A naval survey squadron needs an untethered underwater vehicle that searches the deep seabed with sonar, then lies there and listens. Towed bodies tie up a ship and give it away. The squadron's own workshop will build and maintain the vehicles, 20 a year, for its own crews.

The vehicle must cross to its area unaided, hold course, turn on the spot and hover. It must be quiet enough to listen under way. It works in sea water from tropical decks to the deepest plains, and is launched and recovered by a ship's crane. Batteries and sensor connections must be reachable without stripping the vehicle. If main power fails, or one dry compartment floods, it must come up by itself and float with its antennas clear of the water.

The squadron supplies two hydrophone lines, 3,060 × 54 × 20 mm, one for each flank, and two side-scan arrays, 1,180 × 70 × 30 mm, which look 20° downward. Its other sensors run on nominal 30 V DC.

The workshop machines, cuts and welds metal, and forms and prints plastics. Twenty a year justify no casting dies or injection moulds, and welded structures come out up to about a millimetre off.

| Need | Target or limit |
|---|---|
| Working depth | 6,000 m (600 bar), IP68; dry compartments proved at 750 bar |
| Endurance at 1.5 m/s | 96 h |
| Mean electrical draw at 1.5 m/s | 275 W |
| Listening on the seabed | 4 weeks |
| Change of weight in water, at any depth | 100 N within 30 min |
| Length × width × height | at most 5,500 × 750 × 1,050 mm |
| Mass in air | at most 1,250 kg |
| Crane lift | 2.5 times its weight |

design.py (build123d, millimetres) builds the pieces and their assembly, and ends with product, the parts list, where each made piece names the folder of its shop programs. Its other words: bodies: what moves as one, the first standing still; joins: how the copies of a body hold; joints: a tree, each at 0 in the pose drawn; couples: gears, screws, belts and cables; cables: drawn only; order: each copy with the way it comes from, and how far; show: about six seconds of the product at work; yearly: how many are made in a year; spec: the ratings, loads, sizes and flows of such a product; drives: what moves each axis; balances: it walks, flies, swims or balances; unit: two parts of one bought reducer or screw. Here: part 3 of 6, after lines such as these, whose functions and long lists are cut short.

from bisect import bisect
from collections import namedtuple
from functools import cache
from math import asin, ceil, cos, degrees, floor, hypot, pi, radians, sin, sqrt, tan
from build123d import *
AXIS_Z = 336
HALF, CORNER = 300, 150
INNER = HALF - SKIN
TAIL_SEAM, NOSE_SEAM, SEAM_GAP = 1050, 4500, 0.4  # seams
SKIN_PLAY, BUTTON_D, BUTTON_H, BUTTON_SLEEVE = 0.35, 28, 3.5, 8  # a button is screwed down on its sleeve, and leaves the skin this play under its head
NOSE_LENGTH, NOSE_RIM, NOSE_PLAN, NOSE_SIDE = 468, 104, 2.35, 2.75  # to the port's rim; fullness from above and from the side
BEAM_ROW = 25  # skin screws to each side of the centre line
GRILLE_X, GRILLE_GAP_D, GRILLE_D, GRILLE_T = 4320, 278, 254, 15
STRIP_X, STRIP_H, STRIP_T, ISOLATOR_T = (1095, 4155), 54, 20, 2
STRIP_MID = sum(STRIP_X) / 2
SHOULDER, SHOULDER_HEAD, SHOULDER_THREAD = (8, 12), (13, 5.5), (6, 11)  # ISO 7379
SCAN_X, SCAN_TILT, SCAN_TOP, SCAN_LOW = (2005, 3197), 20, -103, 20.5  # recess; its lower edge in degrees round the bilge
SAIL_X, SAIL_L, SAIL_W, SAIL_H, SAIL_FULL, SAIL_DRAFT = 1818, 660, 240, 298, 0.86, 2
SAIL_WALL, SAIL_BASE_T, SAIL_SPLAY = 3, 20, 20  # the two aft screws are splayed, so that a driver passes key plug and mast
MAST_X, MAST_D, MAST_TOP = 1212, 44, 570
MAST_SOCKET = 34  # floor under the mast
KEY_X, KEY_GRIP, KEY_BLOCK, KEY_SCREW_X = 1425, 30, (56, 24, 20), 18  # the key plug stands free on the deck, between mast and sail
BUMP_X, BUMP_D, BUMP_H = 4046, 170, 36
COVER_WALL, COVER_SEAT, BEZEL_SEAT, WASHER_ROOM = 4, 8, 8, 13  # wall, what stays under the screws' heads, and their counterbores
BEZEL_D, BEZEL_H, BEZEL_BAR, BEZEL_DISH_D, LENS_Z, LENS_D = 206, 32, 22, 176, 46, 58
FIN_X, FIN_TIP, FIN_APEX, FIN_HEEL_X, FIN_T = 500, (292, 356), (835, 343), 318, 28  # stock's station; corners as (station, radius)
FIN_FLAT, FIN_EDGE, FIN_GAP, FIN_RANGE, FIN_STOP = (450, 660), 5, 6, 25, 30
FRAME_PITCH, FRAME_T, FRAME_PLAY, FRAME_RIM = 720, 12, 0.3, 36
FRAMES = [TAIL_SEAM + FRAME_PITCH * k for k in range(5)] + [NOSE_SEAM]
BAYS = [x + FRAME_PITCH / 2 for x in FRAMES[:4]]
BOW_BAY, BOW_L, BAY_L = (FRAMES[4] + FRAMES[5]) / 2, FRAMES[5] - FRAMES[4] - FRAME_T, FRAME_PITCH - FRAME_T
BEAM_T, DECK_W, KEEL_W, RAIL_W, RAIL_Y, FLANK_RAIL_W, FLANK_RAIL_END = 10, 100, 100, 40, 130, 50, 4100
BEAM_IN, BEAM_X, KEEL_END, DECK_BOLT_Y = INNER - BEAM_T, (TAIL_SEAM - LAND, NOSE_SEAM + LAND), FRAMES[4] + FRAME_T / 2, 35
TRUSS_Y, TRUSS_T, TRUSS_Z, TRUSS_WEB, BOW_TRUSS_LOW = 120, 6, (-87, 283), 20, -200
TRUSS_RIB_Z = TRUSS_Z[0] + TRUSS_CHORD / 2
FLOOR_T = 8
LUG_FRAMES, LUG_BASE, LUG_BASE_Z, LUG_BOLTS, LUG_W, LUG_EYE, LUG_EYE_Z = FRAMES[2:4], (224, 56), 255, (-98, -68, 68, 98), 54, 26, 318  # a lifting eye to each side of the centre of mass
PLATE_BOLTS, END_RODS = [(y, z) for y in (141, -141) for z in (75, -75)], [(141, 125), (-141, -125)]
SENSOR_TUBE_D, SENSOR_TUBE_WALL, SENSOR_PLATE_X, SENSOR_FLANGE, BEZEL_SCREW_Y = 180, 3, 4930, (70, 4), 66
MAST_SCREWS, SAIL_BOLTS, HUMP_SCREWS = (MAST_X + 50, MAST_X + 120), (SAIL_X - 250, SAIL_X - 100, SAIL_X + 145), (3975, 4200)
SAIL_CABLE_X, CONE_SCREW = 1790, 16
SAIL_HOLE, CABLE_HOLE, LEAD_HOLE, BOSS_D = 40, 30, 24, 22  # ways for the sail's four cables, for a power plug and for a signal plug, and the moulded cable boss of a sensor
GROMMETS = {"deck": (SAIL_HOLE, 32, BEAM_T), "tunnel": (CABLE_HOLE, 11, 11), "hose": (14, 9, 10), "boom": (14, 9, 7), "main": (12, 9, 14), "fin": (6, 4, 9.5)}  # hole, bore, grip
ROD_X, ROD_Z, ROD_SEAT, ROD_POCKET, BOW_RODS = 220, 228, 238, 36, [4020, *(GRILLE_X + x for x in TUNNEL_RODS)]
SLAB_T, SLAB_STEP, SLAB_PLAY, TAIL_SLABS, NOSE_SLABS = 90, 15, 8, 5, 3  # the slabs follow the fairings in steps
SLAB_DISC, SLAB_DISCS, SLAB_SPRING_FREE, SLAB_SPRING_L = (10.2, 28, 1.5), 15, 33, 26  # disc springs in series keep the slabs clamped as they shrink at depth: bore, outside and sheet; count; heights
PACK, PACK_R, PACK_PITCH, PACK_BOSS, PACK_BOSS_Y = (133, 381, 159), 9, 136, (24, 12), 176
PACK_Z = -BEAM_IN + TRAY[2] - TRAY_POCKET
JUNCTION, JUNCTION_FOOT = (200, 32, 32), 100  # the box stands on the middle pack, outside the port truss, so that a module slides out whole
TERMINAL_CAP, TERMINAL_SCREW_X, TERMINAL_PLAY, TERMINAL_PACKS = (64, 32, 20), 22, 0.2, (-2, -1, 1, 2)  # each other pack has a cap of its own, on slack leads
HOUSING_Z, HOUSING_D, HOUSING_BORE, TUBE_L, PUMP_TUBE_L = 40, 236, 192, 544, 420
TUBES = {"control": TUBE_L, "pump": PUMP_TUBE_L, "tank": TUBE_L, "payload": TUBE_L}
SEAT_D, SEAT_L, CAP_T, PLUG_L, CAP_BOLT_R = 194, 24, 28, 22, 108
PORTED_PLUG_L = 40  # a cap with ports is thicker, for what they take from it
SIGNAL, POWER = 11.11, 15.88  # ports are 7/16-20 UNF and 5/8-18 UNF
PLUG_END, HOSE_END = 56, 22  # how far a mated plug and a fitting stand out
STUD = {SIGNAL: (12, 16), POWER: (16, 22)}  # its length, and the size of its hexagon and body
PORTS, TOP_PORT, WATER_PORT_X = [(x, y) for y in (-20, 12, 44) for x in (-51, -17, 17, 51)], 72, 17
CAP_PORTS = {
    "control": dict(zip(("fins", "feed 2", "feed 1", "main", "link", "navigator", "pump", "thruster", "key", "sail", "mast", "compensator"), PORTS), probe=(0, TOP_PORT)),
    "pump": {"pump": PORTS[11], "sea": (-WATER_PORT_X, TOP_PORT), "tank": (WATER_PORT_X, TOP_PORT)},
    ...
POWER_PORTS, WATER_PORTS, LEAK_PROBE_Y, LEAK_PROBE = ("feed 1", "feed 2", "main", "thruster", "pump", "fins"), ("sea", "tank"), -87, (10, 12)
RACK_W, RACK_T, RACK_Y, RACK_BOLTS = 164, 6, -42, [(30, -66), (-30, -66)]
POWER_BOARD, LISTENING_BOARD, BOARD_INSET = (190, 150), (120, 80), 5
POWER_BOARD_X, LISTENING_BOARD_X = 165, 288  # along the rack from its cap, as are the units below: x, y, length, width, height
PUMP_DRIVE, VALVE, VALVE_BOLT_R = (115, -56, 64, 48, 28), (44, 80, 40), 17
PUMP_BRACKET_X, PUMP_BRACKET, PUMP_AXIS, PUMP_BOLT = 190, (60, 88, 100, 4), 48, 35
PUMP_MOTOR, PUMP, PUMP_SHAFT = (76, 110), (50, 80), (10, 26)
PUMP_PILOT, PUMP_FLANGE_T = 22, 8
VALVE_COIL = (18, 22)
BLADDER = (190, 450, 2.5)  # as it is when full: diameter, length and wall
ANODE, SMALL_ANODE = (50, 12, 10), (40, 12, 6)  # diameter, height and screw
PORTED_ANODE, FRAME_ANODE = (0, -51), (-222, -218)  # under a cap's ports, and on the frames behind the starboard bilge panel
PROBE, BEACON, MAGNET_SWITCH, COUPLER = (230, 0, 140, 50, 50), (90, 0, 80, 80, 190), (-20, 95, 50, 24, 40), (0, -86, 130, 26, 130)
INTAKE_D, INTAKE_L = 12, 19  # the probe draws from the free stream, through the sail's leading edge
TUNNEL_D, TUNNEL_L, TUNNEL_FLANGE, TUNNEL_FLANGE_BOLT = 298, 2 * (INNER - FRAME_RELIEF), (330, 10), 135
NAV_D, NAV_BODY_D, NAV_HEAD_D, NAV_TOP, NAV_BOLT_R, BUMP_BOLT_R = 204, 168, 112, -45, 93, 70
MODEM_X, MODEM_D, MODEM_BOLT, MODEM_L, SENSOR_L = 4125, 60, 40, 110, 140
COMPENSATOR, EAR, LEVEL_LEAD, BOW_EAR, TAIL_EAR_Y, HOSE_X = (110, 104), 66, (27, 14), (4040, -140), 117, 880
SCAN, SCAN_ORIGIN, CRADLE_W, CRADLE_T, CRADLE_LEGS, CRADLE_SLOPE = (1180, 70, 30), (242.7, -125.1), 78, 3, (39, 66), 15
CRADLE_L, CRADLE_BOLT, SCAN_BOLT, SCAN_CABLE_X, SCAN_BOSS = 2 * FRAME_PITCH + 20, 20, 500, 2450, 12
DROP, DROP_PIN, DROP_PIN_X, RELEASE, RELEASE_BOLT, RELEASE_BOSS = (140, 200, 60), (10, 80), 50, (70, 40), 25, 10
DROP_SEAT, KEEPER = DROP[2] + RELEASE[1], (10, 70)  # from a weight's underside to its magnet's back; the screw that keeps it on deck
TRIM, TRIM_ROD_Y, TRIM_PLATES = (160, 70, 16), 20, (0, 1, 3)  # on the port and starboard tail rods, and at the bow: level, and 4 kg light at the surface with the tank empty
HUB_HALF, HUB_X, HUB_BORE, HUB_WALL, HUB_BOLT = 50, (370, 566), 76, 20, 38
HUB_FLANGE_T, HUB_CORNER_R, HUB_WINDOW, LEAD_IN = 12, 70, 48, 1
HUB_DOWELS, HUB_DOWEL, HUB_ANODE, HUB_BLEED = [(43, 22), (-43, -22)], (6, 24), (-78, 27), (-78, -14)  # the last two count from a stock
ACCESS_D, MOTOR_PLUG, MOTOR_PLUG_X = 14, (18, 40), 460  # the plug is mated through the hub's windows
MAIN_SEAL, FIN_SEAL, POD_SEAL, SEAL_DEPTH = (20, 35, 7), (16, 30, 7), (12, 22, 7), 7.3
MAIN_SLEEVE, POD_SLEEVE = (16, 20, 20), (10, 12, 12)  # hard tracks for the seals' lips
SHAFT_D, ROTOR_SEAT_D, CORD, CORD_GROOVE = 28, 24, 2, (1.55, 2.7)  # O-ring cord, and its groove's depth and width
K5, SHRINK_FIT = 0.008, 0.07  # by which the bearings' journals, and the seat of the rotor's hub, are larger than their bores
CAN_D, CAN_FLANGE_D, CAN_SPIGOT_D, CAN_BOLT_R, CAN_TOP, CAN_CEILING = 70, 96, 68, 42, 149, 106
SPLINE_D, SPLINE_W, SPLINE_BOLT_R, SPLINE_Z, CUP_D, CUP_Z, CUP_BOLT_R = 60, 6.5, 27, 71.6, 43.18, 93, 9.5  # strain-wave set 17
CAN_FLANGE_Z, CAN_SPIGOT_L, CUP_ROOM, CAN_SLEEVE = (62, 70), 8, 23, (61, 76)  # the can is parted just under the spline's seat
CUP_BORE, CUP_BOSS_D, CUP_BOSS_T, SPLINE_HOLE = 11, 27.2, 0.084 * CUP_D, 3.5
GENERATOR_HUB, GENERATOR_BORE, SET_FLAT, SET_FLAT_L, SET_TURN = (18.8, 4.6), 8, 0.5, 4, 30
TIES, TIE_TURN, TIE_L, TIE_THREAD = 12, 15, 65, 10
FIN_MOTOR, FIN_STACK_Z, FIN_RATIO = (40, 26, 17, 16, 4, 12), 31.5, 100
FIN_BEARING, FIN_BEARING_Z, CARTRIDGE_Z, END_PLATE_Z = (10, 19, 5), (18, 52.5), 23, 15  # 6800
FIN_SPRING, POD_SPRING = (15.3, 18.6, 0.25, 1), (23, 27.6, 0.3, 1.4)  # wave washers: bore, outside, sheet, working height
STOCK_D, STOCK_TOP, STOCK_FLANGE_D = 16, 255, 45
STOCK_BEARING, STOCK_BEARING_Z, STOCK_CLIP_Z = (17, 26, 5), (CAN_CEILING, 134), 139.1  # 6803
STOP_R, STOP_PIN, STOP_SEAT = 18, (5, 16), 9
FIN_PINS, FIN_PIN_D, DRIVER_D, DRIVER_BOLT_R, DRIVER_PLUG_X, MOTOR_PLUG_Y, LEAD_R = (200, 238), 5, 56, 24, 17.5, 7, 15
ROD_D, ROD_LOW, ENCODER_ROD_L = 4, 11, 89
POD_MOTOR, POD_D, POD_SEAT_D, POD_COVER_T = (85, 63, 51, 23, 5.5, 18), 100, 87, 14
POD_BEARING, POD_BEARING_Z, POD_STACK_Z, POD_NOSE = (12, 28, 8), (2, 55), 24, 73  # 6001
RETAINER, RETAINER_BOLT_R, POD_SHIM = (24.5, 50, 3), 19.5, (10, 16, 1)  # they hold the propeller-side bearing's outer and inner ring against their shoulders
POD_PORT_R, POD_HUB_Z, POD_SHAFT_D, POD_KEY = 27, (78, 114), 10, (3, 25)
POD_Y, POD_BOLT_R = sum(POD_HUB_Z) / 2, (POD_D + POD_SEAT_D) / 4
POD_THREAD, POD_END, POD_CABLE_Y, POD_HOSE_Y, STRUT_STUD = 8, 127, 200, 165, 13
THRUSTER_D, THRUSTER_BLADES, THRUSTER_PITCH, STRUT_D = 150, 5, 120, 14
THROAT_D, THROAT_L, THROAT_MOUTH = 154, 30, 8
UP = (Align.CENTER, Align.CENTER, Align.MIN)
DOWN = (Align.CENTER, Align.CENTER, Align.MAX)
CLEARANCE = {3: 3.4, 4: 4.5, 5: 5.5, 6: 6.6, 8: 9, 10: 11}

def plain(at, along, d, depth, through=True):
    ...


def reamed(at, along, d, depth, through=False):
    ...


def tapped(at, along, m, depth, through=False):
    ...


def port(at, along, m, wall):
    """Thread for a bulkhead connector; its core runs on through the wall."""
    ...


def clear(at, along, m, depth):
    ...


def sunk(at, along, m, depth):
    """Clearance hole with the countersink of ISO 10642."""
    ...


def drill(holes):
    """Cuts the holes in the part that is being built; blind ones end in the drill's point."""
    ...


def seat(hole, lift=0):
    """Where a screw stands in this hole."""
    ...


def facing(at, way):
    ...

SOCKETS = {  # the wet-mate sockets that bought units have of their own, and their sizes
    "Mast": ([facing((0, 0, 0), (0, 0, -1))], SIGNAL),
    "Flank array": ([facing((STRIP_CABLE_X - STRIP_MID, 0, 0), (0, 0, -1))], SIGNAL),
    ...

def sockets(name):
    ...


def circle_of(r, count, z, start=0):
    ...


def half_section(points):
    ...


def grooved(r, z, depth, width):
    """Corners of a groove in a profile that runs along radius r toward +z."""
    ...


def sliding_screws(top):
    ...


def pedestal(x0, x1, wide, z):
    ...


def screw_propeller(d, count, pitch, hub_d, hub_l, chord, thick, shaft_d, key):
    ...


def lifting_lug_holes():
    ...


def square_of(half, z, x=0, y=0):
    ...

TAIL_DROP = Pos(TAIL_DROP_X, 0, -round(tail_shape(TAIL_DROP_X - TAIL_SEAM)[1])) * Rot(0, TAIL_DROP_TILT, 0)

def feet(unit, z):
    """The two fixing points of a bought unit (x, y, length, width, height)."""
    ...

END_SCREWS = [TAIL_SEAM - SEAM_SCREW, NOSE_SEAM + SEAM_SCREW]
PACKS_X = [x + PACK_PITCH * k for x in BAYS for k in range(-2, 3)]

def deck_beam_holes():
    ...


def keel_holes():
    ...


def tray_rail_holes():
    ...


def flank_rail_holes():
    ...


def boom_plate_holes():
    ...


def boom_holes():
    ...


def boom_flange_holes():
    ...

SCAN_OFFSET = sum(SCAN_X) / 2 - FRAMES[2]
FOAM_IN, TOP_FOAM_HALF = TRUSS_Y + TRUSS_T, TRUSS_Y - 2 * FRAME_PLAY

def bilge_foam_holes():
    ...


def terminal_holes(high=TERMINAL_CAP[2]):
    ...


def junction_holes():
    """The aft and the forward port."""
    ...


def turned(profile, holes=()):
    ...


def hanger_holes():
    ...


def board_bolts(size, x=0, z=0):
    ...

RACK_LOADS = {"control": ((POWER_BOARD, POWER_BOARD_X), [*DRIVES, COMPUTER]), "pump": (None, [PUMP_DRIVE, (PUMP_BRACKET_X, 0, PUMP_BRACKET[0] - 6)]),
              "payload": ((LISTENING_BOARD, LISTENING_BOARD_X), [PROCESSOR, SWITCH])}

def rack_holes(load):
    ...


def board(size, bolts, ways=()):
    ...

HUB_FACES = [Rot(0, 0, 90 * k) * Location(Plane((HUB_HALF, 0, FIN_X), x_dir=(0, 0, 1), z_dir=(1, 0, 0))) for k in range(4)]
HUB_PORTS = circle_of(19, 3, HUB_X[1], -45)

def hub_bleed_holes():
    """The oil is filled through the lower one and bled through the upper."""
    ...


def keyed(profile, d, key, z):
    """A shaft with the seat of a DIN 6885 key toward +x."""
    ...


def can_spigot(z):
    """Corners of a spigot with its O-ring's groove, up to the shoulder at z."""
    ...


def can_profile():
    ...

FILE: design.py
def can_holes():
    flange = [clear(at, (0, 0, -1), 5, CAN_FLANGE_Z[1] - CAN_FLANGE_Z[0]) for at in circle_of(CAN_BOLT_R, 4, CAN_FLANGE_Z[1], 45)]
    ties = [tapped(at, (0, 0, 1), 3, TIE_THREAD) for at in circle_of(SPLINE_BOLT_R, TIES, SPLINE_Z, TIE_TURN)]
    return flange + ties + [reamed(at, (0, 0, 1), STOP_PIN[0] - 0.02, STOP_SEAT) for at in circle_of(STOP_R, 2, CAN_CEILING)]


@cache
def make_can():
    return turned(can_profile(), can_holes())


def can_sleeve_profile():
    (bore, r), top, seat = (d / 2 for d in CAN_SLEEVE), CAN_FLANGE_Z[0], CAN_SPIGOT_D / 2
    return [(bore, -CAN_SPIGOT_L, 0.5), *can_spigot(0), (r, 0), (r, top, 0.3), (seat, top, LEAD_IN), (seat, top - CAN_SPIGOT_L - 0.5), (bore, top - CAN_SPIGOT_L - 0.5)]


@cache
def make_can_sleeve():
    """Covers the motor; the can's screws clamp it to the hub."""
    return turned(can_sleeve_profile())


def stock_profile():
    r, journal, flange, collar = STOCK_D / 2 - 0.025, (STOCK_BEARING[0] + K5) / 2, STOCK_FLANGE_D / 2, CAN_TOP - SEAL_DEPTH - 0.2
    return [(0, CUP_Z - 3), (CUP_BORE / 2 - 0.01, CUP_Z - 3, 0.3), (CUP_BORE / 2 - 0.01, CUP_Z), (flange, CUP_Z), (flange, CAN_CEILING - 1), (journal + 1, CAN_CEILING - 1), (journal + 1, CAN_CEILING),
            (journal, CAN_CEILING), *grooved(journal, STOCK_CLIP_Z, 0.4, 1.1), (journal, collar, 0.3), (r, collar), (r, STOCK_TOP - 3), (r - 1, STOCK_TOP), (0, STOCK_TOP)]


def stock_holes():
    cup = [tapped(at, (0, 0, 1), 3, 7.5) for at in circle_of(CUP_BOLT_R, 6, CUP_Z, 30)]
    return cup + [plain((0, 0, CUP_Z - 3), (0, 0, 1), ROD_D + 0.05, 11, False)] + [plain((0, STOCK_D / 2, z), (0, -1, 0), FIN_PIN_D, STOCK_D) for z in FIN_PINS]


def stop_slots():
    """The two pins in the can meet their ends at the hard stops."""
    swing = FIN_STOP - degrees(0.5 / STOP_R)
    with BuildSketch() as slots:
        for turn in (0, 180):
            SlotArc(Edge.make_circle(STOP_R, start_angle=-swing, end_angle=swing).rotate(Axis.Z, turn), STOP_PIN[0] + 1)
    return slots.sketch


@cache
def make_stock():
    with BuildPart() as stock:
        revolve(half_section(stock_profile()), Axis.Z)
        extrude(Plane.XY.offset(CUP_Z) * stop_slots(), CAN_CEILING - CUP_Z, dir=(0, 0, 1), mode=Mode.SUBTRACT)
        drill(stock_holes())
    return stock.part


SPLINE_LOW = SPLINE_Z - SPLINE_W
SET_SCREW_Z = SPLINE_LOW - GENERATOR_HUB[1] / 2


def cartridge_profile():
    r, stator, bearing, seat = SPLINE_D / 2 - 0.03, FIN_MOTOR[0] / 2 + 0.025, FIN_BEARING[1] / 2 + 0.015, FIN_BEARING_Z[1]
    top, wall = FIN_STACK_Z + FIN_MOTOR[3], seat + FIN_BEARING[2] + 2
    return [(stator, CARTRIDGE_Z, 0.3), (r, CARTRIDGE_Z, 0.3), (r, SPLINE_LOW, 0.5), (CUP_ROOM, SPLINE_LOW), (CUP_ROOM, wall), (bearing - 1.5, wall), (bearing - 1.5, wall - 2),
            (bearing, wall - 2), (bearing, seat, 0.3), (stator - 1, seat), (stator - 1, top), (stator, top)]


def cartridge_holes():
    ties = [plain(at, (0, 0, 1), 3.6, SPLINE_LOW - CARTRIDGE_Z) for at in circle_of(SPLINE_BOLT_R, TIES, CARTRIDGE_Z, TIE_TURN)]
    oil = [plain(at, (0, 0, 1), 4, FIN_BEARING[2] + 2) for at in circle_of(14, 2, FIN_BEARING_Z[1])]
    keys = [plain((x, y, z), (-x, -y, 0), 4, SPLINE_D / 2 - CUP_ROOM + 1) for x, y, z in circle_of(SPLINE_D / 2, 4, SET_SCREW_Z - 0.3, SET_TURN)[:2]]  # ways to the set screws
    return ties + oil + keys


@cache
def make_cartridge():
    return turned(cartridge_profile(), cartridge_holes())


def end_plate_profile():
    r, spigot, bearing, top = SPLINE_D / 2 - 0.03, FIN_MOTOR[0] / 2, FIN_BEARING[1] / 2 + 0.005, CARTRIDGE_Z + 1.5
    spring = FIN_BEARING_Z[0] - FIN_SPRING[3]
    return [(bearing - 2, END_PLATE_Z), (r, END_PLATE_Z, 0.3), (r, CARTRIDGE_Z), (spigot, CARTRIDGE_Z), (spigot, top, 0.3), (bearing, top, 0.3), (bearing, spring), (bearing - 2, spring)]


DRIVER_BOLTS = circle_of(DRIVER_BOLT_R, 3, 0, 30)


def end_plate_holes():
    up, t = (0, 0, 1), CARTRIDGE_Z - END_PLATE_Z
    ties = [clear(at, up, 3, t) for at in circle_of(SPLINE_BOLT_R, TIES, END_PLATE_Z, TIE_TURN)]
    return ties + [tapped((x, y, END_PLATE_Z), up, 3, t, True) for x, y, _ in DRIVER_BOLTS] + [plain((0, LEAD_R, END_PLATE_Z), up, GROMMETS["fin"][0], t + 1.5)]


@cache
def make_end_plate():
    return turned(end_plate_profile(), end_plate_holes())


def fin_rotor_shaft_profile():
    """The rotor's seat runs down to the floating bearing, and shields it."""
    (low, high), journal, seat, bore = FIN_BEARING_Z, (FIN_BEARING[0] + K5) / 2, FIN_MOTOR[2] / 2 - 0.015, ROD_D / 2 + 0.5
    rotor, hub = (low + FIN_BEARING[2] + 0.5, FIN_STACK_Z + FIN_MOTOR[3] + 2), SPLINE_LOW - GENERATOR_HUB[1]
    return [(bore, low - 1), (journal, low - 1, 0.3), (journal, low + FIN_BEARING[2]), (journal + 1, low + FIN_BEARING[2]), (journal + 1, rotor[0]), (seat, rotor[0], 0.3), (seat, rotor[1]),
            (seat + 1, rotor[1]), (seat + 1, high - 1.5), (journal + 1, high - 1.5), (journal + 1, high), (journal, high), (journal, hub), (GENERATOR_BORE / 2 - 0.01, hub),
            (GENERATOR_BORE / 2 - 0.01, SPLINE_Z, 0.3), (bore, SPLINE_Z)]


@cache
def make_fin_rotor_shaft():
    with BuildPart() as shaft:
        revolve(half_section(fin_rotor_shaft_profile()), Axis.Z)
        with Locations((0, 0, SET_SCREW_Z)):
            with PolarLocations(GENERATOR_BORE / 2 - SET_FLAT, 2, angular_range=180):
                Box(2, GENERATOR_BORE, SET_FLAT_L, align=(Align.MIN, Align.CENTER, Align.CENTER), mode=Mode.SUBTRACT)
    return shaft.part


@cache
def make_encoder_rod():
    with BuildPart() as rod:
        Cylinder(ROD_D / 2, ENCODER_ROD_L, align=UP)
    return rod.part


DRIVER_HOLES, DRIVER_WAY = [(x, -y, 0) for x, y, _ in DRIVER_BOLTS], (0, -LEAD_R, 5)


@cache
def make_driver_board():
    return board((DRIVER_D, 0), DRIVER_HOLES, [DRIVER_WAY])


# Bow thruster


def pod_case_profile():
    r, stator, bearing, seal, seat = POD_D / 2, POD_MOTOR[0] / 2 + 0.025, POD_BEARING[1] / 2, POD_SEAL[1] / 2, POD_BEARING_Z[1]
    top = POD_STACK_Z + POD_MOTOR[3]
    return [(POD_SEAT_D / 2, 0, 0.8), (r, 0), (r, seat + 2), (22, POD_NOSE), (seal, POD_NOSE, 0.5), (seal, POD_NOSE - SEAL_DEPTH), (seal - 1.5, POD_NOSE - SEAL_DEPTH), (seal - 1.5, seat + POD_BEARING[2]), (bearing, seat + POD_BEARING[2]), (bearing, seat, 0.3),
            (stator - 1, seat), (stator - 1, top), (stator, top), (stator, 10), (POD_SEAT_D / 2, 10)]


def pod_case_holes():
    return [tapped(at, (0, 0, 1), 3, 8) for at in circle_of(POD_BOLT_R, 4, 0) + circle_of(RETAINER_BOLT_R, 3, POD_BEARING_Z[1])]


@cache
def make_pod_case():
    return turned(pod_case_profile(), pod_case_holes())


def retainer_holes():
    return [sunk(at, (0, 0, 1), 3, RETAINER[2]) for at in circle_of(RETAINER_BOLT_R, 3, 0)]

@cache
def make_bearing_retainer():
    with BuildPart() as retainer:
        Cylinder(RETAINER[1] / 2, RETAINER[2], align=UP)
        Hole(RETAINER[0] / 2)
        drill(retainer_holes())
    return retainer.part


def pod_cover_profile():
    r, spigot, bearing, seat = POD_D / 2, POD_SEAT_D / 2 - 0.03, POD_BEARING[1] / 2 + 0.005, POD_BEARING_Z[0] - POD_SPRING[3]
    top = POD_BEARING_Z[0] + POD_BEARING[2] - 0.2
    return [(0, -POD_COVER_T), (r, -POD_COVER_T, 1), (r, 0), (spigot, 0), *grooved(spigot, 3, *CORD_GROOVE), (spigot, top, 0.8), (bearing, top, 0.3), (bearing, seat), (bearing - 3, seat), (bearing - 3, 0), (0, 0)]


POD_PORTS = [(x * POD_PORT_R, y * POD_PORT_R, -POD_COVER_T) for x, y in ((0, -1), (0, 1), (1, 0))]  # cable, hose, and the plug that it is filled and bled by
STRUTS = [(x, y, 0) for x, y, _ in circle_of(1, 4, 0, 45)]


def pod_cover_holes():
    up = (0, 0, 1)
    struts = [tapped((x * POD_D / 2, y * POD_D / 2, -POD_COVER_T / 2), (-x, -y, 0), 6, 15) for x, y, _ in STRUTS]
    return [clear(at, up, 3, POD_COVER_T) for at in circle_of(POD_BOLT_R, 4, -POD_COVER_T)] + struts + [port(at, up, m, POD_COVER_T + 10) for at, m in zip(POD_PORTS, (POWER, SIGNAL, SIGNAL))]


@cache
def make_pod_cover():
    return turned(pod_cover_profile(), pod_cover_holes())


POD_SLEEVE_Z = POD_HUB_Z[0] - 2 - POD_SLEEVE[2]


def pod_shaft_profile():
    """The journal ends inside its bearing, so that the nut clamps hub, collar, sleeve, shim and inner ring against the shoulder."""
    (low, high), journal, seat, thread, prop = POD_BEARING_Z, (POD_BEARING[0] + K5) / 2, POD_MOTOR[2] / 2 - 0.015, POD_THREAD / 2, POD_SHAFT_D / 2 - 0.02
    rotor, step, end = (POD_STACK_Z - 2, POD_STACK_Z + POD_MOTOR[3] + 2), POD_HUB_Z[1] - 1, high + POD_BEARING[2] - 0.3
    return [(0, low), (journal, low, 0.3), (journal, low + POD_BEARING[2]), (journal + 2, low + POD_BEARING[2]), (journal + 2, rotor[0]), (seat, rotor[0], 0.5), (seat, rotor[1]), (seat + 2, rotor[1]),
            (seat + 2, high - 4), (journal + 2, high - 4), (journal + 2, high), (journal, high), (journal, end, 0.3), (prop, end), (prop, step, 0.3),
            *grooved(thread, step, 0.95, 2.5)[1:], (thread, POD_END, 0.9), (0, POD_END)]


@cache
def make_pod_shaft():
    return keyed(pod_shaft_profile(), POD_SHAFT_D, POD_KEY, sum(POD_HUB_Z) / 2)


@cache
def make_thruster_propeller():
    return screw_propeller(THRUSTER_D, THRUSTER_BLADES, THRUSTER_PITCH, 50, POD_HUB_Z[1] - POD_HUB_Z[0], 48, 8, POD_SHAFT_D, POD_KEY[0])


STRUT_L = round(sqrt(GRILLE_GAP_D**2 - STRUT_D**2) / 2 - POD_D / 2 - 0.02, 1)
STRUT_Z = -POD_Y - POD_COVER_T / 2


def strut_profile():
    """Its stud screws into the pod's cover."""
    r = STRUT_D / 2
    return [(0, -STRUT_STUD), (3, -STRUT_STUD, 0.7), *grooved(3, -2, 0.8, 2)[:3], (r, 0, 0.5), (r, STRUT_L, 0.5), (0, STRUT_L)]


def strut_holes():
    return [tapped((0, 0, STRUT_L), (0, 0, -1), 6, 18), plain((0, STRUT_D / 2, STRUT_L - 30), (0, -1, 0), 4, STRUT_D)]  # the cross hole takes a tommy bar


@cache
def make_strut():
    return turned(strut_profile(), strut_holes())


def tunnel_holes():
    """z points to starboard, y is up."""
    r, wall = TUNNEL_D / 2, (TUNNEL_D - GRILLE_GAP_D) / 2
    struts = [sunk((x * (r - 0.2), y * (r - 0.2), STRUT_Z), (-x, -y, 0), 6, wall) for x, y, _ in STRUTS]
    cables = [plain((0, r, -y), (0, -1, 0), d, 2 * wall) for y, d in ((POD_CABLE_Y, CABLE_HOLE), (POD_HOSE_Y, GROMMETS["hose"][0]))]
    return struts + cables


@cache
def make_tunnel():
    with BuildPart() as tunnel:
        Cylinder(TUNNEL_D / 2, TUNNEL_L)
        Hole(GRILLE_GAP_D / 2)
        drill(tunnel_holes())
    return tunnel.part


def throat_profile():
    r, bore, z = GRILLE_GAP_D / 2 - 0.2, THROAT_D / 2, THROAT_L / 2
    return [(bore, -z, THROAT_MOUTH), (r, -z, 1), (r, z, 1), (bore, z, THROAT_MOUTH)]


@cache
def make_throat():
    """Narrows the tunnel round the rotor to the grilles' open area."""
    return turned(throat_profile())


def tunnel_flange_holes():
    return [clear(at, (0, 0, -1), 5, TUNNEL_FLANGE[1]) for at in square_of(TUNNEL_FLANGE_BOLT, TUNNEL_FLANGE[1])]


def tunnel_flange_outline():
    with BuildSketch() as plate:
        RectangleRounded(TUNNEL_FLANGE[0], TUNNEL_FLANGE[0], 40)
        Circle(TUNNEL_D / 2 + 0.1, mode=Mode.SUBTRACT)
    return plate.sketch


@cache
def make_tunnel_flange():
    with BuildPart() as flange:
        extrude(tunnel_flange_outline(), TUNNEL_FLANGE[1])
        drill(tunnel_flange_holes())
    return flange.part


# Bought parts, to their catalogue sizes

HEX = 1 / sqrt(3)
SOCKET = {3: 2.5, 4: 3, 5: 4, 6: 5, 8: 6, 10: 8}
CIRCLIPS = {20: (19, 1.2, 4, 2.6, 2, 4, 3.6), 17: (16.2, 1, 3.8, 2.3, 1.7, 3.4, 3.3)}  # DIN 471: groove, thickness, lug, back, plier hole, lug width, gap
HEAD = {3: 5.5, 4: 7, 5: 8.5, 6: 10, 8: 13, 10: 16}


@cache
def make_screw(m, long, countersunk=False):
    head = [(m / 2, -0.62 * m), (1.12 * m, 0), (0, 0)] if countersunk else [(m / 2, 0), (HEAD[m] / 2, 0), (HEAD[m] / 2, m, m / 12), (0, m)]
    with BuildPart() as screw:
        revolve(half_section([(0, -long), (m / 2, -long, m / 10), *head]), Axis.Z)
        with BuildSketch(Plane.XY.offset(head[-1][1])):
            RegularPolygon(SOCKET[m] * HEX * (0.8 if countersunk else 1), 6)
        extrude(amount=-0.45 * m, mode=Mode.SUBTRACT)
    return screw.part


@cache
def make_shoulder_screw():
    """Its shoulder seats on z = 0."""
    (d, long), (head, high), (m, thread_l) = SHOULDER, SHOULDER_HEAD, SHOULDER_THREAD
    with BuildPart() as screw:
        revolve(half_section([(0, -thread_l), (m / 2, -thread_l, 0.6), (m / 2, 0), (d / 2, 0, 0.2), (d / 2, long), (head / 2, long), (head / 2, long + high, 0.5), (0, long + high)]), Axis.Z)
        with BuildSketch(Plane.XY.offset(long + high)):
            RegularPolygon(4 * HEX, 6)
        extrude(amount=-0.6 * high, mode=Mode.SUBTRACT)
    return screw.part


@cache
def make_wave_washer(size):
    """Three waves, at their working height."""
    bore, outside, sheet, high = size
    wave = (high - sheet) / 2
    rims = [Edge.make_spline([(x, y, wave * (1 + cos(radians(30 * k)))) for k, (x, y, _) in enumerate(circle_of(d / 2, 36, 0))], periodic=True) for d in (bore, outside)]
    with BuildPart() as washer:
        extrude(Face.make_surface_from_curves(*rims), sheet, dir=(0, 0, 1))
    return washer.part


@cache
def make_disc_spring_stack():
    """At its working height; the first disc stands on its rim, and the last bears on the nut with its bore."""
    bore, outside, sheet = SLAB_DISC
    inner, outer, pitch = bore / 2, outside / 2, SLAB_SPRING_L / SLAB_DISCS
    gap = lambda k, mouth, root, way: [(mouth, k * pitch - way * (pitch - sheet)), (root, k * pitch), (mouth, k * pitch + way * (pitch - sheet))]
    rims = [p for k in range(1, SLAB_DISCS + 1, 2) for p in gap(k, outer, inner + 1, 1)]
    bores = [p for k in range(SLAB_DISCS - 1, -1, -2) for p in gap(k, inner, outer - 1, -1)]
    return turned([(outer, 0), *rims[:-1], (inner, SLAB_SPRING_L), *bores[:-1]])


@cache
def make_ring_part(bore, outside, high):
    """Washer, spacer, pin or rod, standing on z = 0."""
    with BuildPart() as ring:
        Cylinder(outside / 2, high, align=UP)
        if bore:
            Hole(bore / 2)
    return ring.part


@cache
def make_dowel():
    d, long = HUB_DOWEL
    return turned([(0, 0), (d / 2, 0, d / 10), (d / 2, long, d / 10), (0, long)])


@cache
def make_rod(m, long):
    with BuildPart() as rod:
        Cylinder(m / 2, long, align=DOWN)
    return rod.part


@cache
def make_insert(m, long):
    with BuildPart() as insert:
        Cylinder((m + 1) / 2, long, align=DOWN)
        Hole(m / 2)
    return insert.part


@cache
def make_nut(m, flats, high, collar):
    """collar: diameter and height of a locknut's ring (above) or, if wider than the flats, of a flange (below)."""
    with BuildPart() as nut:
        with BuildSketch():
            RegularPolygon(flats * HEX, 6)
        extrude(amount=high)
        Cylinder(collar[0] / 2, collar[1], align=UP)
        Hole(m / 2)
    return nut.part


@cache
def make_o_ring(bore, cord):
    with BuildPart() as ring:
        Torus((bore + cord) / 2, cord / 2)
    return ring.part


@cache
def make_bearing_ring(size, outer):
    (bore, outside, wide), race = size, size[0] + 0.32 * (size[1] - size[0])
    return make_ring_part(race + 0.6, outside, wide) if outer else make_ring_part(bore, race, wide)


@cache
def make_seal(size):
    """Lip seal; the air side is z = 0."""
    r, out, w = size[0] / 2, size[1] / 2, size[2]
    return turned([(r, 0.04 * w), (r + 1.6, 0), (out, 0, 0.5), (out, w, 0.5), (out - 1.6, w), (out - 1.6, 0.3 * w), (r + 2.2, 0.3 * w), (r + 2.4, 0.92 * w), (r + 1.4, 0.92 * w), (r, 0.72 * w), (r + 1.2, 0.25 * w), (r, 0.1 * w)])


@cache
def make_circlip(size):
    groove, thick, lug, back, hole, wide, gap = size
    inner, across = groove / 2, (gap + wide) / 2
    with BuildPart() as ring:
        with BuildSketch() as flat:
            with Locations((0, 0.2 * back)):
                Circle(inner + 0.8 * back)
            with Locations((-across, -0.6 * inner), (across, -0.6 * inner)):
                Rectangle(wide, inner + lug, align=(Align.CENTER, Align.MAX))
            Circle(inner + lug, mode=Mode.INTERSECT)
            Circle(inner, mode=Mode.SUBTRACT)
            Rectangle(gap, inner + 2 * lug, align=(Align.CENTER, Align.MAX), mode=Mode.SUBTRACT)
            fillet(flat.vertices(), 0.15 * back)
            with Locations(*[(s * across, -sqrt((inner + lug - hole) ** 2 - across**2)) for s in (1, -1)]):
                Circle(hole / 2, mode=Mode.SUBTRACT)  # for the pliers
        extrude(amount=thick)
    return ring.part


@cache
def make_key(size):
    with BuildPart() as key:
        with BuildSketch():
            SlotOverall(size[1], size[0])
        extrude(amount=size[0])
    return key.part


@cache
def make_stack(size):
    outside, bore, _, stack, _, slots = size
    with BuildPart() as laminations:
        with BuildSketch():
            Circle(outside / 2)
            Circle(bore / 2, mode=Mode.SUBTRACT)
            with PolarLocations(bore / 2, slots):
                Rectangle(2.4, 1.2, mode=Mode.SUBTRACT)  # slot mouths between the teeth
        extrude(amount=stack)
    return laminations.part


@cache
def make_windings(size):
    outside, bore, _, stack, coil, slots = size
    outer, inner = outside / 2 - max(1.8, outside / 41), bore / 2 + 1.3
    with BuildPart() as windings:
        for z, way in ((0, -1), (stack, 1)):
            revolve(half_section([(inner, z), (outer, z), (outer, z + way * coil, 0.3 * coil), (inner, z + way * coil, 0.3 * coil)]), Axis.Z)
            with Locations((0, 0, z + way * coil)):
                with PolarLocations((outer + inner) / 2, slots):
                    Box(outer - inner + 2, 0.5 + outside / 150, 1.5 * coil, mode=Mode.SUBTRACT)  # between the coils
    return windings.part


@cache
def make_rotor(size):
    _, gap, bore, stack, _, slots = size
    with BuildPart() as rotor:
        with BuildSketch(Plane.XY.offset(-2)):
            Circle(gap / 2 - 0.6)
            Circle(bore / 2, mode=Mode.SUBTRACT)
            with PolarLocations(gap / 2 - 0.6, slots + 2 + 2 * (slots > 20)):
                Rectangle((gap - bore) / 3, 0.5, mode=Mode.SUBTRACT)  # between the magnets
        extrude(amount=stack + 4)
    return rotor.part


# The strain-wave set stands on the circular spline's seat, with its cup toward -z


@cache
def make_circular_spline():
    with BuildPart() as ring:
        Cylinder(SPLINE_D / 2, SPLINE_W, align=UP)
        chamfer(ring.edges().filter_by(GeomType.CIRCLE), 0.01 * SPLINE_D)
        Hole(0.501 * CUP_D)
        with PolarLocations(SPLINE_BOLT_R, 12):
            Hole(SPLINE_HOLE / 2)
    return ring.part


@cache
def make_flexspline():
    r, t, low, boss = 0.4965 * CUP_D, CUP_BOSS_T / 7, SPLINE_Z - CUP_Z, CUP_BOSS_D / 2
    with BuildPart() as cup:
        revolve(half_section([(0, low), (boss, low), (boss, low + t / 2), (r - 4 * t, low + t / 2), (r - t / 2, low + 4 * t), (r - t / 2, -t), (r, 0), (r, SPLINE_W), (r - 1.5 * t, SPLINE_W),
                              (r - 1.5 * t, -t), (r - 1.5 * t, low + 4.5 * t), (r - 4.5 * t, low + 1.5 * t), (boss, low + 1.5 * t), (boss, low + CUP_BOSS_T), (0, low + CUP_BOSS_T)]), Axis.Z)
        Hole(CUP_BORE / 2)
        with PolarLocations(CUP_BOLT_R, 6):
            Hole(SPLINE_HOLE / 2)
    return cup.part


def generator_holes():
    r, z = GENERATOR_HUB[0] / 2, SPLINE_W + GENERATOR_HUB[1] / 2
    return [tapped((x * r, y * r, z), (-x, -y, 0), 3, r - GENERATOR_BORE / 2, True) for x, y in ((0, -1), (1, 0))]


@cache
def make_wave_generator():
    ball, race = 0.07 * CUP_D, 0.41 * CUP_D
    with BuildPart() as plug:
        Cylinder(0.475 * CUP_D, SPLINE_W - 0.3, align=UP)
        with BuildSketch(Plane.XY.offset(SPLINE_W)):
            Circle(race + 0.4 * ball)
            Circle(race - 0.4 * ball, mode=Mode.SUBTRACT)
        extrude(amount=-SPLINE_W / 2, mode=Mode.SUBTRACT)
        with Locations((0, 0, SPLINE_W / 2)):
            with PolarLocations(race, 23):
                Sphere(ball / 2)
        Cylinder(GENERATOR_HUB[0] / 2, SPLINE_W + GENERATOR_HUB[1], align=UP)
        Hole(GENERATOR_BORE / 2)
        drill(generator_holes())
    return plug.part


def fitting(m, tip, bore=0):
    """A stud with its hexagon, and the profile of what stands on it."""
    long, flats = STUD[m]
    with BuildPart() as part:
        revolve(half_section([(bore, -long), (m / 2, -long, 0.6), (m / 2, 0), (m / 2, 6), *tip, (bore, tip[-1][1] if tip else 6)]), Axis.Z)
        with BuildSketch():
            RegularPolygon(flats * HEX, 6)
            Circle(m / 2 - 1, mode=Mode.SUBTRACT)
        extrude(amount=6)
    return part.part


@cache
def make_connector(m):
    r = STUD[m][1] / 2
    return fitting(m, [(r, 6), (r, 28, 1)])


@cache
def make_cable_plug(m):
    r = STUD[m][1] / 2
    return turned([(r, 12), (r + 3, 12, 1), (r + 3, 40, 2), (r, 40), (r - 1.5, PLUG_END), (0, PLUG_END), (0, 28), (r, 28)])


@cache
def make_key_plug():
    """Its sleeve is fluted for the fingers, and its tail has an eye for a lanyard."""
    r, grip = STUD[SIGNAL][1] / 2, KEY_GRIP / 2
    with BuildPart() as plug:
        revolve(half_section([(r, 12), (grip, 12, 1), (grip, 40, 2), (r, 40), (r - 1.5, PLUG_END - 4), (0, PLUG_END - 4), (0, 28), (r, 28)]), Axis.Z)
        with PolarLocations(grip + 1.5, 8):
            Cylinder(3.5, PLUG_END, align=UP, mode=Mode.SUBTRACT)
        drill([plain((0, r, 46), (0, -1, 0), 4, 2 * r)])
    return plug.part


def key_socket_holes():
    return [tapped((s * KEY_SCREW_X, 0, 0), (0, 0, -1), 5, 12) for s in (1, -1)]


@cache
def make_key_socket():
    """Its contacts and the end of its cable are moulded into one block, which hangs under the deck beam."""
    with BuildPart() as socket:
        Box(*KEY_BLOCK, align=DOWN)
        fillet(socket.edges().filter_by(Axis.Z), 4)
        Cylinder(STUD[SIGNAL][1] / 2, BEAM_T, align=UP)
        add(sockets("Key socket"))
        drill(key_socket_holes())
    return socket.part


@cache
def make_hose_fitting():
    return fitting(SIGNAL, [(3.5, 6), (3.5, 16), (4, 16), (3, HOSE_END)], 2)


@cache
def make_tube_fitting():
    return fitting(SIGNAL, [(SIGNAL / 2, 9), (8, 9), (8, HOSE_END, 1.5)], 1.5)


@cache
def make_strainer():
    return fitting(SIGNAL, [(SIGNAL / 2, 7), (11, 7), (11, 44, 3)])


@cache
def make_bladder():
    """Lines the tank, on a stem that screws into its cap."""
    (d, long, wall), start = BLADDER, 10
    with BuildPart() as bladder:
        for inset, mode in ((0, Mode.ADD), (wall, Mode.SUBTRACT)):
            with BuildPart(mode=mode) as bag:
                with Locations((0, 0, start + inset)):
                    Cylinder(d / 2 - inset, long - 2 * inset, align=UP)
                fillet(bag.edges().filter_by(GeomType.CIRCLE), 30 - inset)
        add(fitting(SIGNAL, [(SIGNAL / 2, start + wall)]))
        Cylinder(2, 3 * start, mode=Mode.SUBTRACT)
    return bladder.part


@cache
def make_probe(size):
    """Leak probe or vacuum sensor, on its M4 stud."""
    d, high = size
    return turned([(0, -8), (2, -8, 0.4), (2, 0), (d / 2, 0), (d / 2, high, 1), (0, high)])


@cache
def make_motor_plug():
    """Both halves, mated."""
    r, long = MOTOR_PLUG[0] / 2, MOTOR_PLUG[1]
    return turned([(0, 0), (r, 0, 2), *grooved(r, long / 2 - 0.5, 1, 1), (r, long, 2), (0, long)])


@cache
def make_blanking_plug(m):
    return fitting(m, [])


@cache
def make_grommet(size):
    """Its flange lies on z = 0, and its lip catches behind the panel."""
    hole, bore, grip = size
    with BuildPart() as grommet:
        revolve(half_section([(bore / 2, 2, 0.3), (0.6 * hole + 0.5, 2, 0.8), (0.6 * hole + 0.5, 0), (hole / 2, 0), (hole / 2, -grip), (hole / 2 + 1, -grip), (hole / 2, -grip - 2), (bore / 2, -grip - 2, 0.3)]), Axis.Z)
    return grommet.part


def unit_holes(unit):
    return [tapped(at, (0, 0, 1), 4, 12) for at in feet((0, 0, unit[2]), 0)]


@cache
def make_box_unit(unit, ribs=0):
    with BuildPart() as box:
        Box(*unit[2:], align=UP)
        fillet(box.edges().filter_by(Axis.Z), 4)
        if ribs:
            with Locations((0, 0, unit[4])):
                with GridLocations(1, (unit[3] - 12) / ribs, 1, ribs):
                    Box(unit[2], (unit[3] - 12) / ribs / 2, unit[4] / 2, mode=Mode.SUBTRACT)
        drill(unit_holes(unit))
    return box.part


@cache
def make_coupler():
    with BuildPart() as coupler:
        add(make_box_unit(COUPLER))
        add(sockets("Charging coupler"))
    return coupler.part


@cache
def make_beacon():
    _, _, _, d, high = BEACON
    with BuildPart() as beacon:
        Cylinder(d / 2, high, align=UP)
        fillet(beacon.edges().sort_by(Axis.Z)[-1], d / 3)
        add(sockets("Beacon"))
        drill(unit_holes(BEACON))
    return beacon.part


@cache
def make_water_probe():
    """Lies on a foot, with its intake toward +x."""
    _, _, long, d, high = PROBE
    with BuildPart() as probe:
        with Locations(facing((0, 0, high / 2), (1, 0, 0))):
            Cylinder(d / 2, long)
            fillet(probe.edges().filter_by(GeomType.CIRCLE), d / 10)
            with Locations((0, 0, long / 2)):
                Cylinder(INTAKE_D / 2, INTAKE_L, align=UP)
                Cylinder(INTAKE_D / 2 - 2, INTAKE_L, align=UP, mode=Mode.SUBTRACT)
        Box(long, d / 2, high / 3, align=UP)
        add(sockets("Water probe"))
        drill(unit_holes(PROBE))
    return probe.part


def valve_holes():
    """It is screwed to the pump's ported back; x is up, and the last two are the ports to sea and tank."""
    high, _, long = VALVE
    ports = [port((high / 2, s * WATER_PORT_X, long / 2), (-1, 0, 0), SIGNAL, STUD[SIGNAL][0] + 2) for s in (1, -1)]
    return [clear(at, (0, 0, -1), 5, long) for at in circle_of(VALVE_BOLT_R, 4, long)] + ports


@cache
def make_valve_block():
    with BuildPart() as block:
        Box(*VALVE, align=UP)
        chamfer(block.edges().filter_by(Axis.Z), 2)
        with Locations(*[facing((u * VALVE[0] / 4, s * VALVE[1] / 2, VALVE[2] / 2), (0, s, 0)) for u in (1, -1) for s in (1, -1)]):
            Cylinder(VALVE_COIL[0] / 2, VALVE_COIL[1], align=UP)
        drill(valve_holes())
    return block.part


def pump_back_holes():
    return [tapped(at, (0, 0, -1), 5, 12) for at in circle_of(VALVE_BOLT_R, 4, PUMP[1])]


def flange_unit_holes():
    return [clear(at, (0, 0, -1), 4, PUMP_FLANGE_T) for at in square_of(PUMP_BOLT, PUMP_FLANGE_T)]


@cache
def make_flange_unit(size):
    """Case of the pump or of its motor; the shaft points to -z."""
    with BuildPart() as case:
        Box(2 * PUMP_BOLT + 10, 2 * PUMP_BOLT + 10, PUMP_FLANGE_T, align=UP)
        fillet(case.edges().filter_by(Axis.Z), 5)
        Cylinder(size[0] / 2, size[1], align=UP)
        Cylinder(PUMP_PILOT / 2, 3, align=DOWN)
        Cylinder(PUMP_SHAFT[0] / 2 + 0.05, 40.2, mode=Mode.SUBTRACT)
        drill(flange_unit_holes() + pump_back_holes() * (size == PUMP))
    return case.part


@cache
def make_unit_shaft():
    with BuildPart() as shaft:
        Cylinder(PUMP_SHAFT[0] / 2, 20, align=UP)
        Cylinder(PUMP_SHAFT[0] / 2, PUMP_SHAFT[1], align=DOWN)
    return shaft.part


def coupling_holes():
    return [tapped((15, 0, z), (-1, 0, 0), 4, 15 - PUMP_SHAFT[0] / 2, True) for z in (9, -9)]


@cache
def make_coupling():
    r = PUMP_SHAFT[0] / 2
    return turned([(r, -14), (15, -14, 1), *grooved(15, -2, 2, 4), (15, 14, 1), (r, 14)], coupling_holes())


def compensator_holes():
    return [clear((s * EAR, 0, 6), (0, 0, -1), 5, 6) for s in (1, -1)]


@cache
def make_compensator():
    r, long = COMPENSATOR[0] / 2, COMPENSATOR[1]
    with BuildPart() as compensator:
        revolve(half_section([(0, 0), (r - 3, 0), (r - 3, long - 34), (r, long - 34), (r, long - 20), (r - 3, long - 20), (r - 3, long, 6), (4, long), (4, long + 14), (0, long + 14)]), Axis.Z)
        extrude(pedestal(-EAR - 12, EAR + 12, 30, 0), 6)
        with Locations((0, LEVEL_LEAD[0])):
            Cylinder(BOSS_D / 2, LEVEL_LEAD[1], align=DOWN)
        drill(compensator_holes())
    return compensator.part


def navigator_holes():
    return [tapped(at, (0, 0, -1), 6, 16) for at in circle_of(NAV_BOLT_R, 4, BOW_TRUSS_LOW, 45)] + [tapped(at, (0, 0, 1), 5, 14) for at in circle_of(BUMP_BOLT_R, 4, -INNER, 45)]


@cache
def make_navigator():
    """Inertial unit on a Doppler log; z is the height in the hull."""
    return turned([(0, -HALF - 12), (NAV_HEAD_D / 2, -HALF - 12, 2), (NAV_HEAD_D / 2, -INNER), (NAV_D / 2, -INNER), (NAV_D / 2, BOW_TRUSS_LOW), (NAV_BODY_D / 2, BOW_TRUSS_LOW),
                   (NAV_BODY_D / 2, NAV_TOP, 6), (9, NAV_TOP), (9, NAV_TOP + 14), (0, NAV_TOP + 14)], navigator_holes())


def modem_holes():
    return [clear((0, s * MODEM_BOLT, 5), (0, 0, -1), 5, 5) for s in (1, -1)]


@cache
def make_modem():
    r = MODEM_D / 2
    with BuildPart() as modem:
        revolve(half_section([(0, -MODEM_L), (r, -MODEM_L, 3), (r, 0), (MODEM_BOLT + 6, 0), (MODEM_BOLT + 6, 5), (r, 5), (r, 40), (r + 3, 43), (r + 3, 90, 12), (0, 90)]), Axis.Z)
        add(sockets("Modem"))
        drill(modem_holes())
    return modem.part


def release_holes():
    return [tapped((0, s * RELEASE_BOLT, 0), (0, 0, -1), 6, 16) for s in (1, -1)] + [tapped((0, 0, -RELEASE[1]), (0, 0, 1), KEEPER[0], 14)]


@cache
def make_release():
    return turned([(0, -RELEASE[1]), (RELEASE[0] / 2, -RELEASE[1], 1), (RELEASE[0] / 2, 0, 1), (BOSS_D / 2, 0), (BOSS_D / 2, RELEASE_BOSS, 1), (0, RELEASE_BOSS)], release_holes())


@cache
def make_nose_sensor(dome):
    """Camera or forward sonar; z = 0 is the back of its flange."""
    r, face = LENS_D / 2, NOSE_SEAM + NOSE_LENGTH + 6 - SENSOR_PLATE_X
    with BuildPart() as sensor:
        with BuildSketch(Plane.XZ):
            with BuildLine():
                Polyline((0, face + dome), (0, -SENSOR_L), (r, -SENSOR_L), (r, 0), (SENSOR_FLANGE[0] / 2, 0), (SENSOR_FLANGE[0] / 2, SENSOR_FLANGE[1]), (r, SENSOR_FLANGE[1]), (r, face), (r - 4, face))
                TangentArc((0, face + dome), (r - 4, face), tangent=(1, 0))
            make_face()
        revolve(axis=Axis.Z)
        add(sockets("Camera"))
    return sensor.part


def side_scan_holes():
    return [tapped((s * SCAN_BOLT, 0, 0), (0, 0, 1), 6, 15) for s in (1, -1)]


@cache
def make_side_scan():
    with BuildPart() as array:
        Box(*SCAN, align=UP)
        chamfer(array.faces().sort_by(Axis.Z)[-1].edges(), 1)
        with Locations((SCAN_CABLE_X - sum(SCAN_X) / 2, 0, 0)):
            Cylinder(BOSS_D / 2, SCAN_BOSS, align=DOWN)
        drill(side_scan_holes())
    return array.part


@cache
def make_anode(size):
    d, high, m = size
    return turned([(0, 0), (d / 2, 0), (d / 2 - 2, high), (0, high)], [sunk((0, 0, high), (0, 0, -1), m, high)])


# Where each copy stands


def hull(x=0, y=0, z=0):
    return Pos(x, y, z + AXIS_Z)


ALONG, FLIP, ABOUT = Location(Plane.YZ), Rot(180, 0, 0), Rot(0, 0, 180)
STARBOARD = Rot(90, 0, 0)


def flanks(x, y, z=0, tilt=0):
    """Places that face outboard, to starboard and to port, with y up."""
    return [hull(x, 0, z) * turn * Pos(0, -y, 0) * Rot(90 + tilt, 0, 0) for turn in (Rot(), ABOUT)]


def strakes(x, y):
    """The same, but with x forward on both sides."""
    return [hull(x) * Rot(turn, 0, 0) * Pos(0, 0, y) for turn in (90, -90)]


def on(frames, *places):
    """Places within each frame; a number is a height, a tuple a point."""
    return [frame * (at if isinstance(at, Location) else Pos(at) if isinstance(at, tuple) else Pos(0, 0, at)) for frame in frames for at in places]


def seats(frames, holes, m, countersunk=False):
    """Screws in those of the holes that clear size m."""
    return on(frames, *[seat(hole) for hole in holes if hole.d == CLEARANCE[m] and bool(hole.sink) == countersunk])


def under(*points):
    return [Pos(at) * FLIP for at in points]


def key_seat(d, key, z):
    return Location(Plane((d / 2 - 0.6 * key[0], 0, z), x_dir=(0, 0, 1), z_dir=(1, 0, 0)))


ROD_L, TAIL_ROD_L, NOSE_ROD_L, SET_SCREW_L, MAST_SCREW_L, TRIM_SCREW_L = 500, 530, 330, 5, 12, TRIM[2] * TRIM_PLATES[2] + 7
TAIL_SLABS_END, NOSE_SLABS_END = (1.5 * FRAME_T + count * SLAB_T for count in (TAIL_SLABS, NOSE_SLABS))
HANGER_WASHER = (8.4, 24, 2)
WASHERS = {6: (6.4, 12, 1.6), 8: (8.4, 16, 1.6), 10: (10.5, 20, 2), 12: (13, 24, 2.5), 16: (17, 30, 3)}
MOTOR_PARTS = ("stator", "windings", "rotor")
BOX_Z, GROOVE_MID = PACK_Z + PACK[2], CORD_GROOVE[1] / 2

trusses = [at for x in BAYS for at in flanks(x, TRUSS_Y)]
bay_trusses = {load: trusses[2 * k:2 * k + 2] for k, load in enumerate(TUBES)}
bow_trusses = [hull(BOW_BAY, y) * STARBOARD for y in (-TRUSS_Y, TRUSS_Y + TRUSS_T)]
bow_floor, deck = [hull(BOW_BAY, 0, BOW_TRUSS_LOW)], [hull(0, 0, BEAM_IN)]
tray_rails, flank_rails = [hull(0, s * RAIL_Y, -BEAM_IN) * FLIP for s in (1, -1)], strakes(0, BEAM_IN)
keel, lugs = [hull(0, 0, -BEAM_IN) * FLIP], [hull(x + FRAME_T / 2) * ALONG for x in LUG_FRAMES]
anodes = [hull(x, *FRAME_ANODE) * turn * ALONG * Pos(0, 0, FRAME_T / 2) for x, turn in zip(FRAMES[1:5], (Rot(), Rot(), ABOUT, Rot()))]
boxes = [hull(x, PACK_BOSS_Y, BOX_Z) for x in BAYS]
terminal_caps = on(boxes, *[(k * PACK_PITCH, 0, 0) for k in TERMINAL_PACKS])
*box_ports, last_box_port = on(boxes, *map(seat, junction_holes()))
drops = [hull(GRILLE_X, 0, -HALF), hull() * TAIL_DROP]
drop_shelf = on(drops[1:], DROP_SEAT)
housings = {load: hull(x, 0, HOUSING_Z) * (ABOUT if load == "tank" else Rot()) * ALONG for load, x in zip(TUBES, BAYS)}
cap = {load: at * Pos(0, 0, TUBES[load] / 2) for load, at in housings.items()}
blind_caps = [at * Rot(0, 180, 0) * Pos(0, 0, TUBES[load] / 2) for load, at in housings.items()]
caps = [at for pair in zip(cap.values(), blind_caps) for at in pair]
ports = {load: {name: cap[load] * Pos(*at, CAP_T) for name, at in CAP_PORTS[load].items()} for load in TUBES}
vacuum_ports = on(blind_caps, (*CAP_PORTS["blind"]["vacuum"], CAP_T))
hanger_seats = seats(on(caps, CAP_T), hanger_holes(), 8)
racks = {load: cap[load] * Location(Plane((0, RACK_Y, -PORTED_PLUG_L), x_dir=(0, 0, -1), z_dir=(0, 1, 0))) for load in RACK_LOADS}
control_rack, pump_rack, payload_rack = ([rack] for rack in racks.values())
pump_bracket = on(pump_rack, (PUMP_BRACKET_X, 0, 0))
pump_faces = on(pump_bracket, *[Pos(s * PUMP_BRACKET[0] / 2, 0, PUMP_AXIS) * Rot(0, s * 90, 0) for s in (1, -1)])
coupling, valve = on(pump_faces[1:], Pos(0, 0, -PUMP_BRACKET[0] / 2) * Rot(0, 0, 90)), on(pump_faces[1:], PUMP[1])
valve_ports, water_ports = on(valve, *map(seat, valve_holes()[4:])), on([cap["pump"]], *under(*[(*CAP_PORTS["pump"][name], -PORTED_PLUG_L) for name in WATER_PORTS]))
board_posts = on(control_rack, *board_bolts(POWER_BOARD, POWER_BOARD_X)) + on(payload_rack, *board_bolts(LISTENING_BOARD, LISTENING_BOARD_X))
unit_seats = [at for load, rack in racks.items() for at in seats([rack], rack_holes(load), 4)]
cross_rods = [hull(x, 0, ROD_Z) * STARBOARD for x in [x + s * ROD_X for x in BAYS for s in (-1, 1)] + BOW_RODS]
parted_foams = on(trusses[1::6], TRUSS_T)  # to port in the two end bays
bilge_seats = on(parted_foams, *map(seat, bilge_foam_holes()))
ends = [hull(TAIL_SEAM) * ABOUT * ALONG, hull(NOSE_SEAM) * ALONG]
tail_rods, nose_rods = ([hull(x, y, z) * turn * ALONG for y, z in END_RODS] for x, turn in ((TAIL_SEAM, ABOUT), (NOSE_SEAM, Rot())))
slab_seats = [at * Pos(0, 0, TAIL_SLABS_END + TRIM[2] * count) for at, count in zip(tail_rods, TRIM_PLATES)] + on(nose_rods, NOSE_SLABS_END)
end_plates = on(ends, FRAME_T / 2)
boom = on(end_plates[:1], FRAME_T)
compensators = on(ends[:1], Pos(-TAIL_EAR_Y, 0, 1.5 * FRAME_T) * Rot(0, 0, -90)) + flanks(BOW_EAR[0], FOAM_IN, BOW_EAR[1])[1:]

trim_seats = [rod * Rot(0, 0, turn) * Pos(0, -TRIM_ROD_Y, TAIL_SLABS_END) for rod, turn in zip(tail_rods, (45, 225))] + flanks(BOW_EAR[0], FOAM_IN, BOW_EAR[1])[:1]
cradles = flanks(FRAMES[2], *SCAN_ORIGIN, SCAN_TILT)
side_scans = [cradle * turn * Pos(SCAN_OFFSET, 0, 0) for cradle, turn in zip(cradles, (Rot(), ABOUT))]
scan_seats = on(side_scans, *under(*[(s * SCAN_BOLT, 0, -CRADLE_T) for s in (1, -1)]))
tunnel, grilles = [hull(GRILLE_X) * STARBOARD], flanks(GRILLE_X, HALF - GRILLE_T)
pod = on(tunnel, -POD_Y)
pod_ports = on(pod, *under(*POD_PORTS))
tail, stern = [hull() * Rot(45, 0, 0) * ALONG], [hull() * ALONG]
hub_ports, bleed_ports = on(tail, *HUB_PORTS), on(tail, *map(seat, hub_bleed_holes()))
small_anodes = on(blind_caps, CAP_T) + on(on(tail, *HUB_FACES), HUB_ANODE) + on(cap.values(), (*PORTED_ANODE, CAP_T))
fins = [hull(FIN_X) * Rot(45 + 90 * k, 0, 0) for k in range(4)]
cans = on(fins, HUB_HALF)
splines = on(cans, *under((0, 0, SPLINE_Z)))
generators = on(splines, Rot(0, 0, -SET_TURN))
tail_halves, nose = [hull(TAIL_SEAM) * Rot(turn, 0, 0) for turn in (45, 225)], [hull(NOSE_SEAM)]
sail, mast_foot, hump = ([hull(x, 0, HALF + SKIN_PLAY)] for x in (SAIL_X, MAST_X, MODEM_X))
sail_seats = on(sail, *[(x - SAIL_X, 0, SAIL_BASE_T) for x in SAIL_BOLTS])
modem = [hull(MODEM_X, 0, INNER)]
bump, bezel, arrays = [hull(BUMP_X, 0, -HALF) * FLIP], [hull(NOSE_SEAM + NOSE_LENGTH) * ALONG], strakes(STRIP_MID, HALF + ISOLATOR_T)
cover_seats, bezel_seats = [hull(x, 0, HALF + SKIN_PLAY + COVER_SEAT) for x in MAST_SCREWS + HUMP_SCREWS], on(bezel, *[(s * BEZEL_SCREW_Y, 0, BEZEL_SEAT) for s in (1, -1)])
buttons = [hull() * turn * Pos(x, s * y, INNER) for top, turn in ((True, Rot()), (False, FLIP)) for x, y in [*sliding_screws(top), (END_SCREWS[0], BEAM_ROW)] for s in (1, -1)]
buttons += on(flank_rails, (END_SCREWS[0], 0, BEAM_T)) + on(tray_rails, (END_SCREWS[1], 0, BEAM_T))
key_socket = on(deck, (KEY_X, 0, 0))
socketed = {
    "Mast": on(mast_foot, MAST_SOCKET), "Flank array": arrays, "Modem": modem, "Camera": on(stern, (0, LENS_Z, SENSOR_PLATE_X)), "Forward sonar": on(stern, (0, -LENS_Z, SENSOR_PLATE_X)),
    **{name: on(sail, (*unit[:2], SAIL_BASE_T)) for name, unit in (("Beacon", BEACON), ("Water probe", PROBE), ("Charging coupler", COUPLER))},
}
own_sockets = {name: on(places, *SOCKETS[name][0]) for name, places in socketed.items()}
wired = [(name, at) for load in TUBES for name, at in ports[load].items() if name not in WATER_PORTS]
power_ports = [at for name, at in wired if name in POWER_PORTS] + box_ports + pod_ports[:1] + hub_ports[1:]
signal_ports = [at for name, at in wired if name not in POWER_PORTS]

AT = {
    "Cross frame": [hull(x) * ALONG for x in FRAMES], "Truss": trusses[:2] + trusses[4:], "Pump truss": bay_trusses["pump"], "Truss rib": on(trusses, (0, TRUSS_RIB_Z, TRUSS_T)), "Bow truss": bow_trusses, "Bow floor": bow_floor,
    "Keel": keel, "Tray rail": tray_rails, "Deck beam": deck, "Flank rail": flank_rails,
    "Thread insert": on(keel, *[seat(hole, -BEAM_T) for hole in keel_holes()]) + on(tray_rails, *[seat(hole, -BEAM_T) for hole in tray_rail_holes() if hole.kind == "tapped"]),
    "Beam screw": seats(deck, deck_beam_holes(), 6, True) + seats(flank_rails, flank_rail_holes(), 6, True), "Lifting lug": lugs, "Lug screw": seats(lugs, lifting_lug_holes(), 10),
    "Deck grommet": on(deck, (SAIL_CABLE_X, 0, BEAM_T)), "Boom grommet": on(boom, *map(seat, boom_holes())), "Anode": anodes, "Anode screw": on(anodes, ANODE[1]),
    "Small anode": small_anodes, "Small anode screw": on(small_anodes, SMALL_ANODE[1]),
    "Boom plate": end_plates, "Plate screw": seats(end_plates, boom_plate_holes(), 10, True), "Boom": boom, "Boom flange": on(tail, HUB_X[1]),
    "Boom screw": seats(on(tail, HUB_X[1]), boom_flange_holes(), 8), "Sensor tube": on(end_plates[1:], FRAME_T), "Sensor plate": on(stern, SENSOR_PLATE_X - FLOOR_T),
    # Batteries
    "Battery tray": [hull(x, 0, -BEAM_IN) for x in BAYS], "Battery pack": [hull(x, 0, PACK_Z) for x in PACKS_X], "Junction box": boxes,
    "Junction screw": seats(boxes, terminal_holes(JUNCTION[2]), 6, True), "Terminal cap": terminal_caps, "Terminal screw": seats(terminal_caps, terminal_holes(), 6, True),
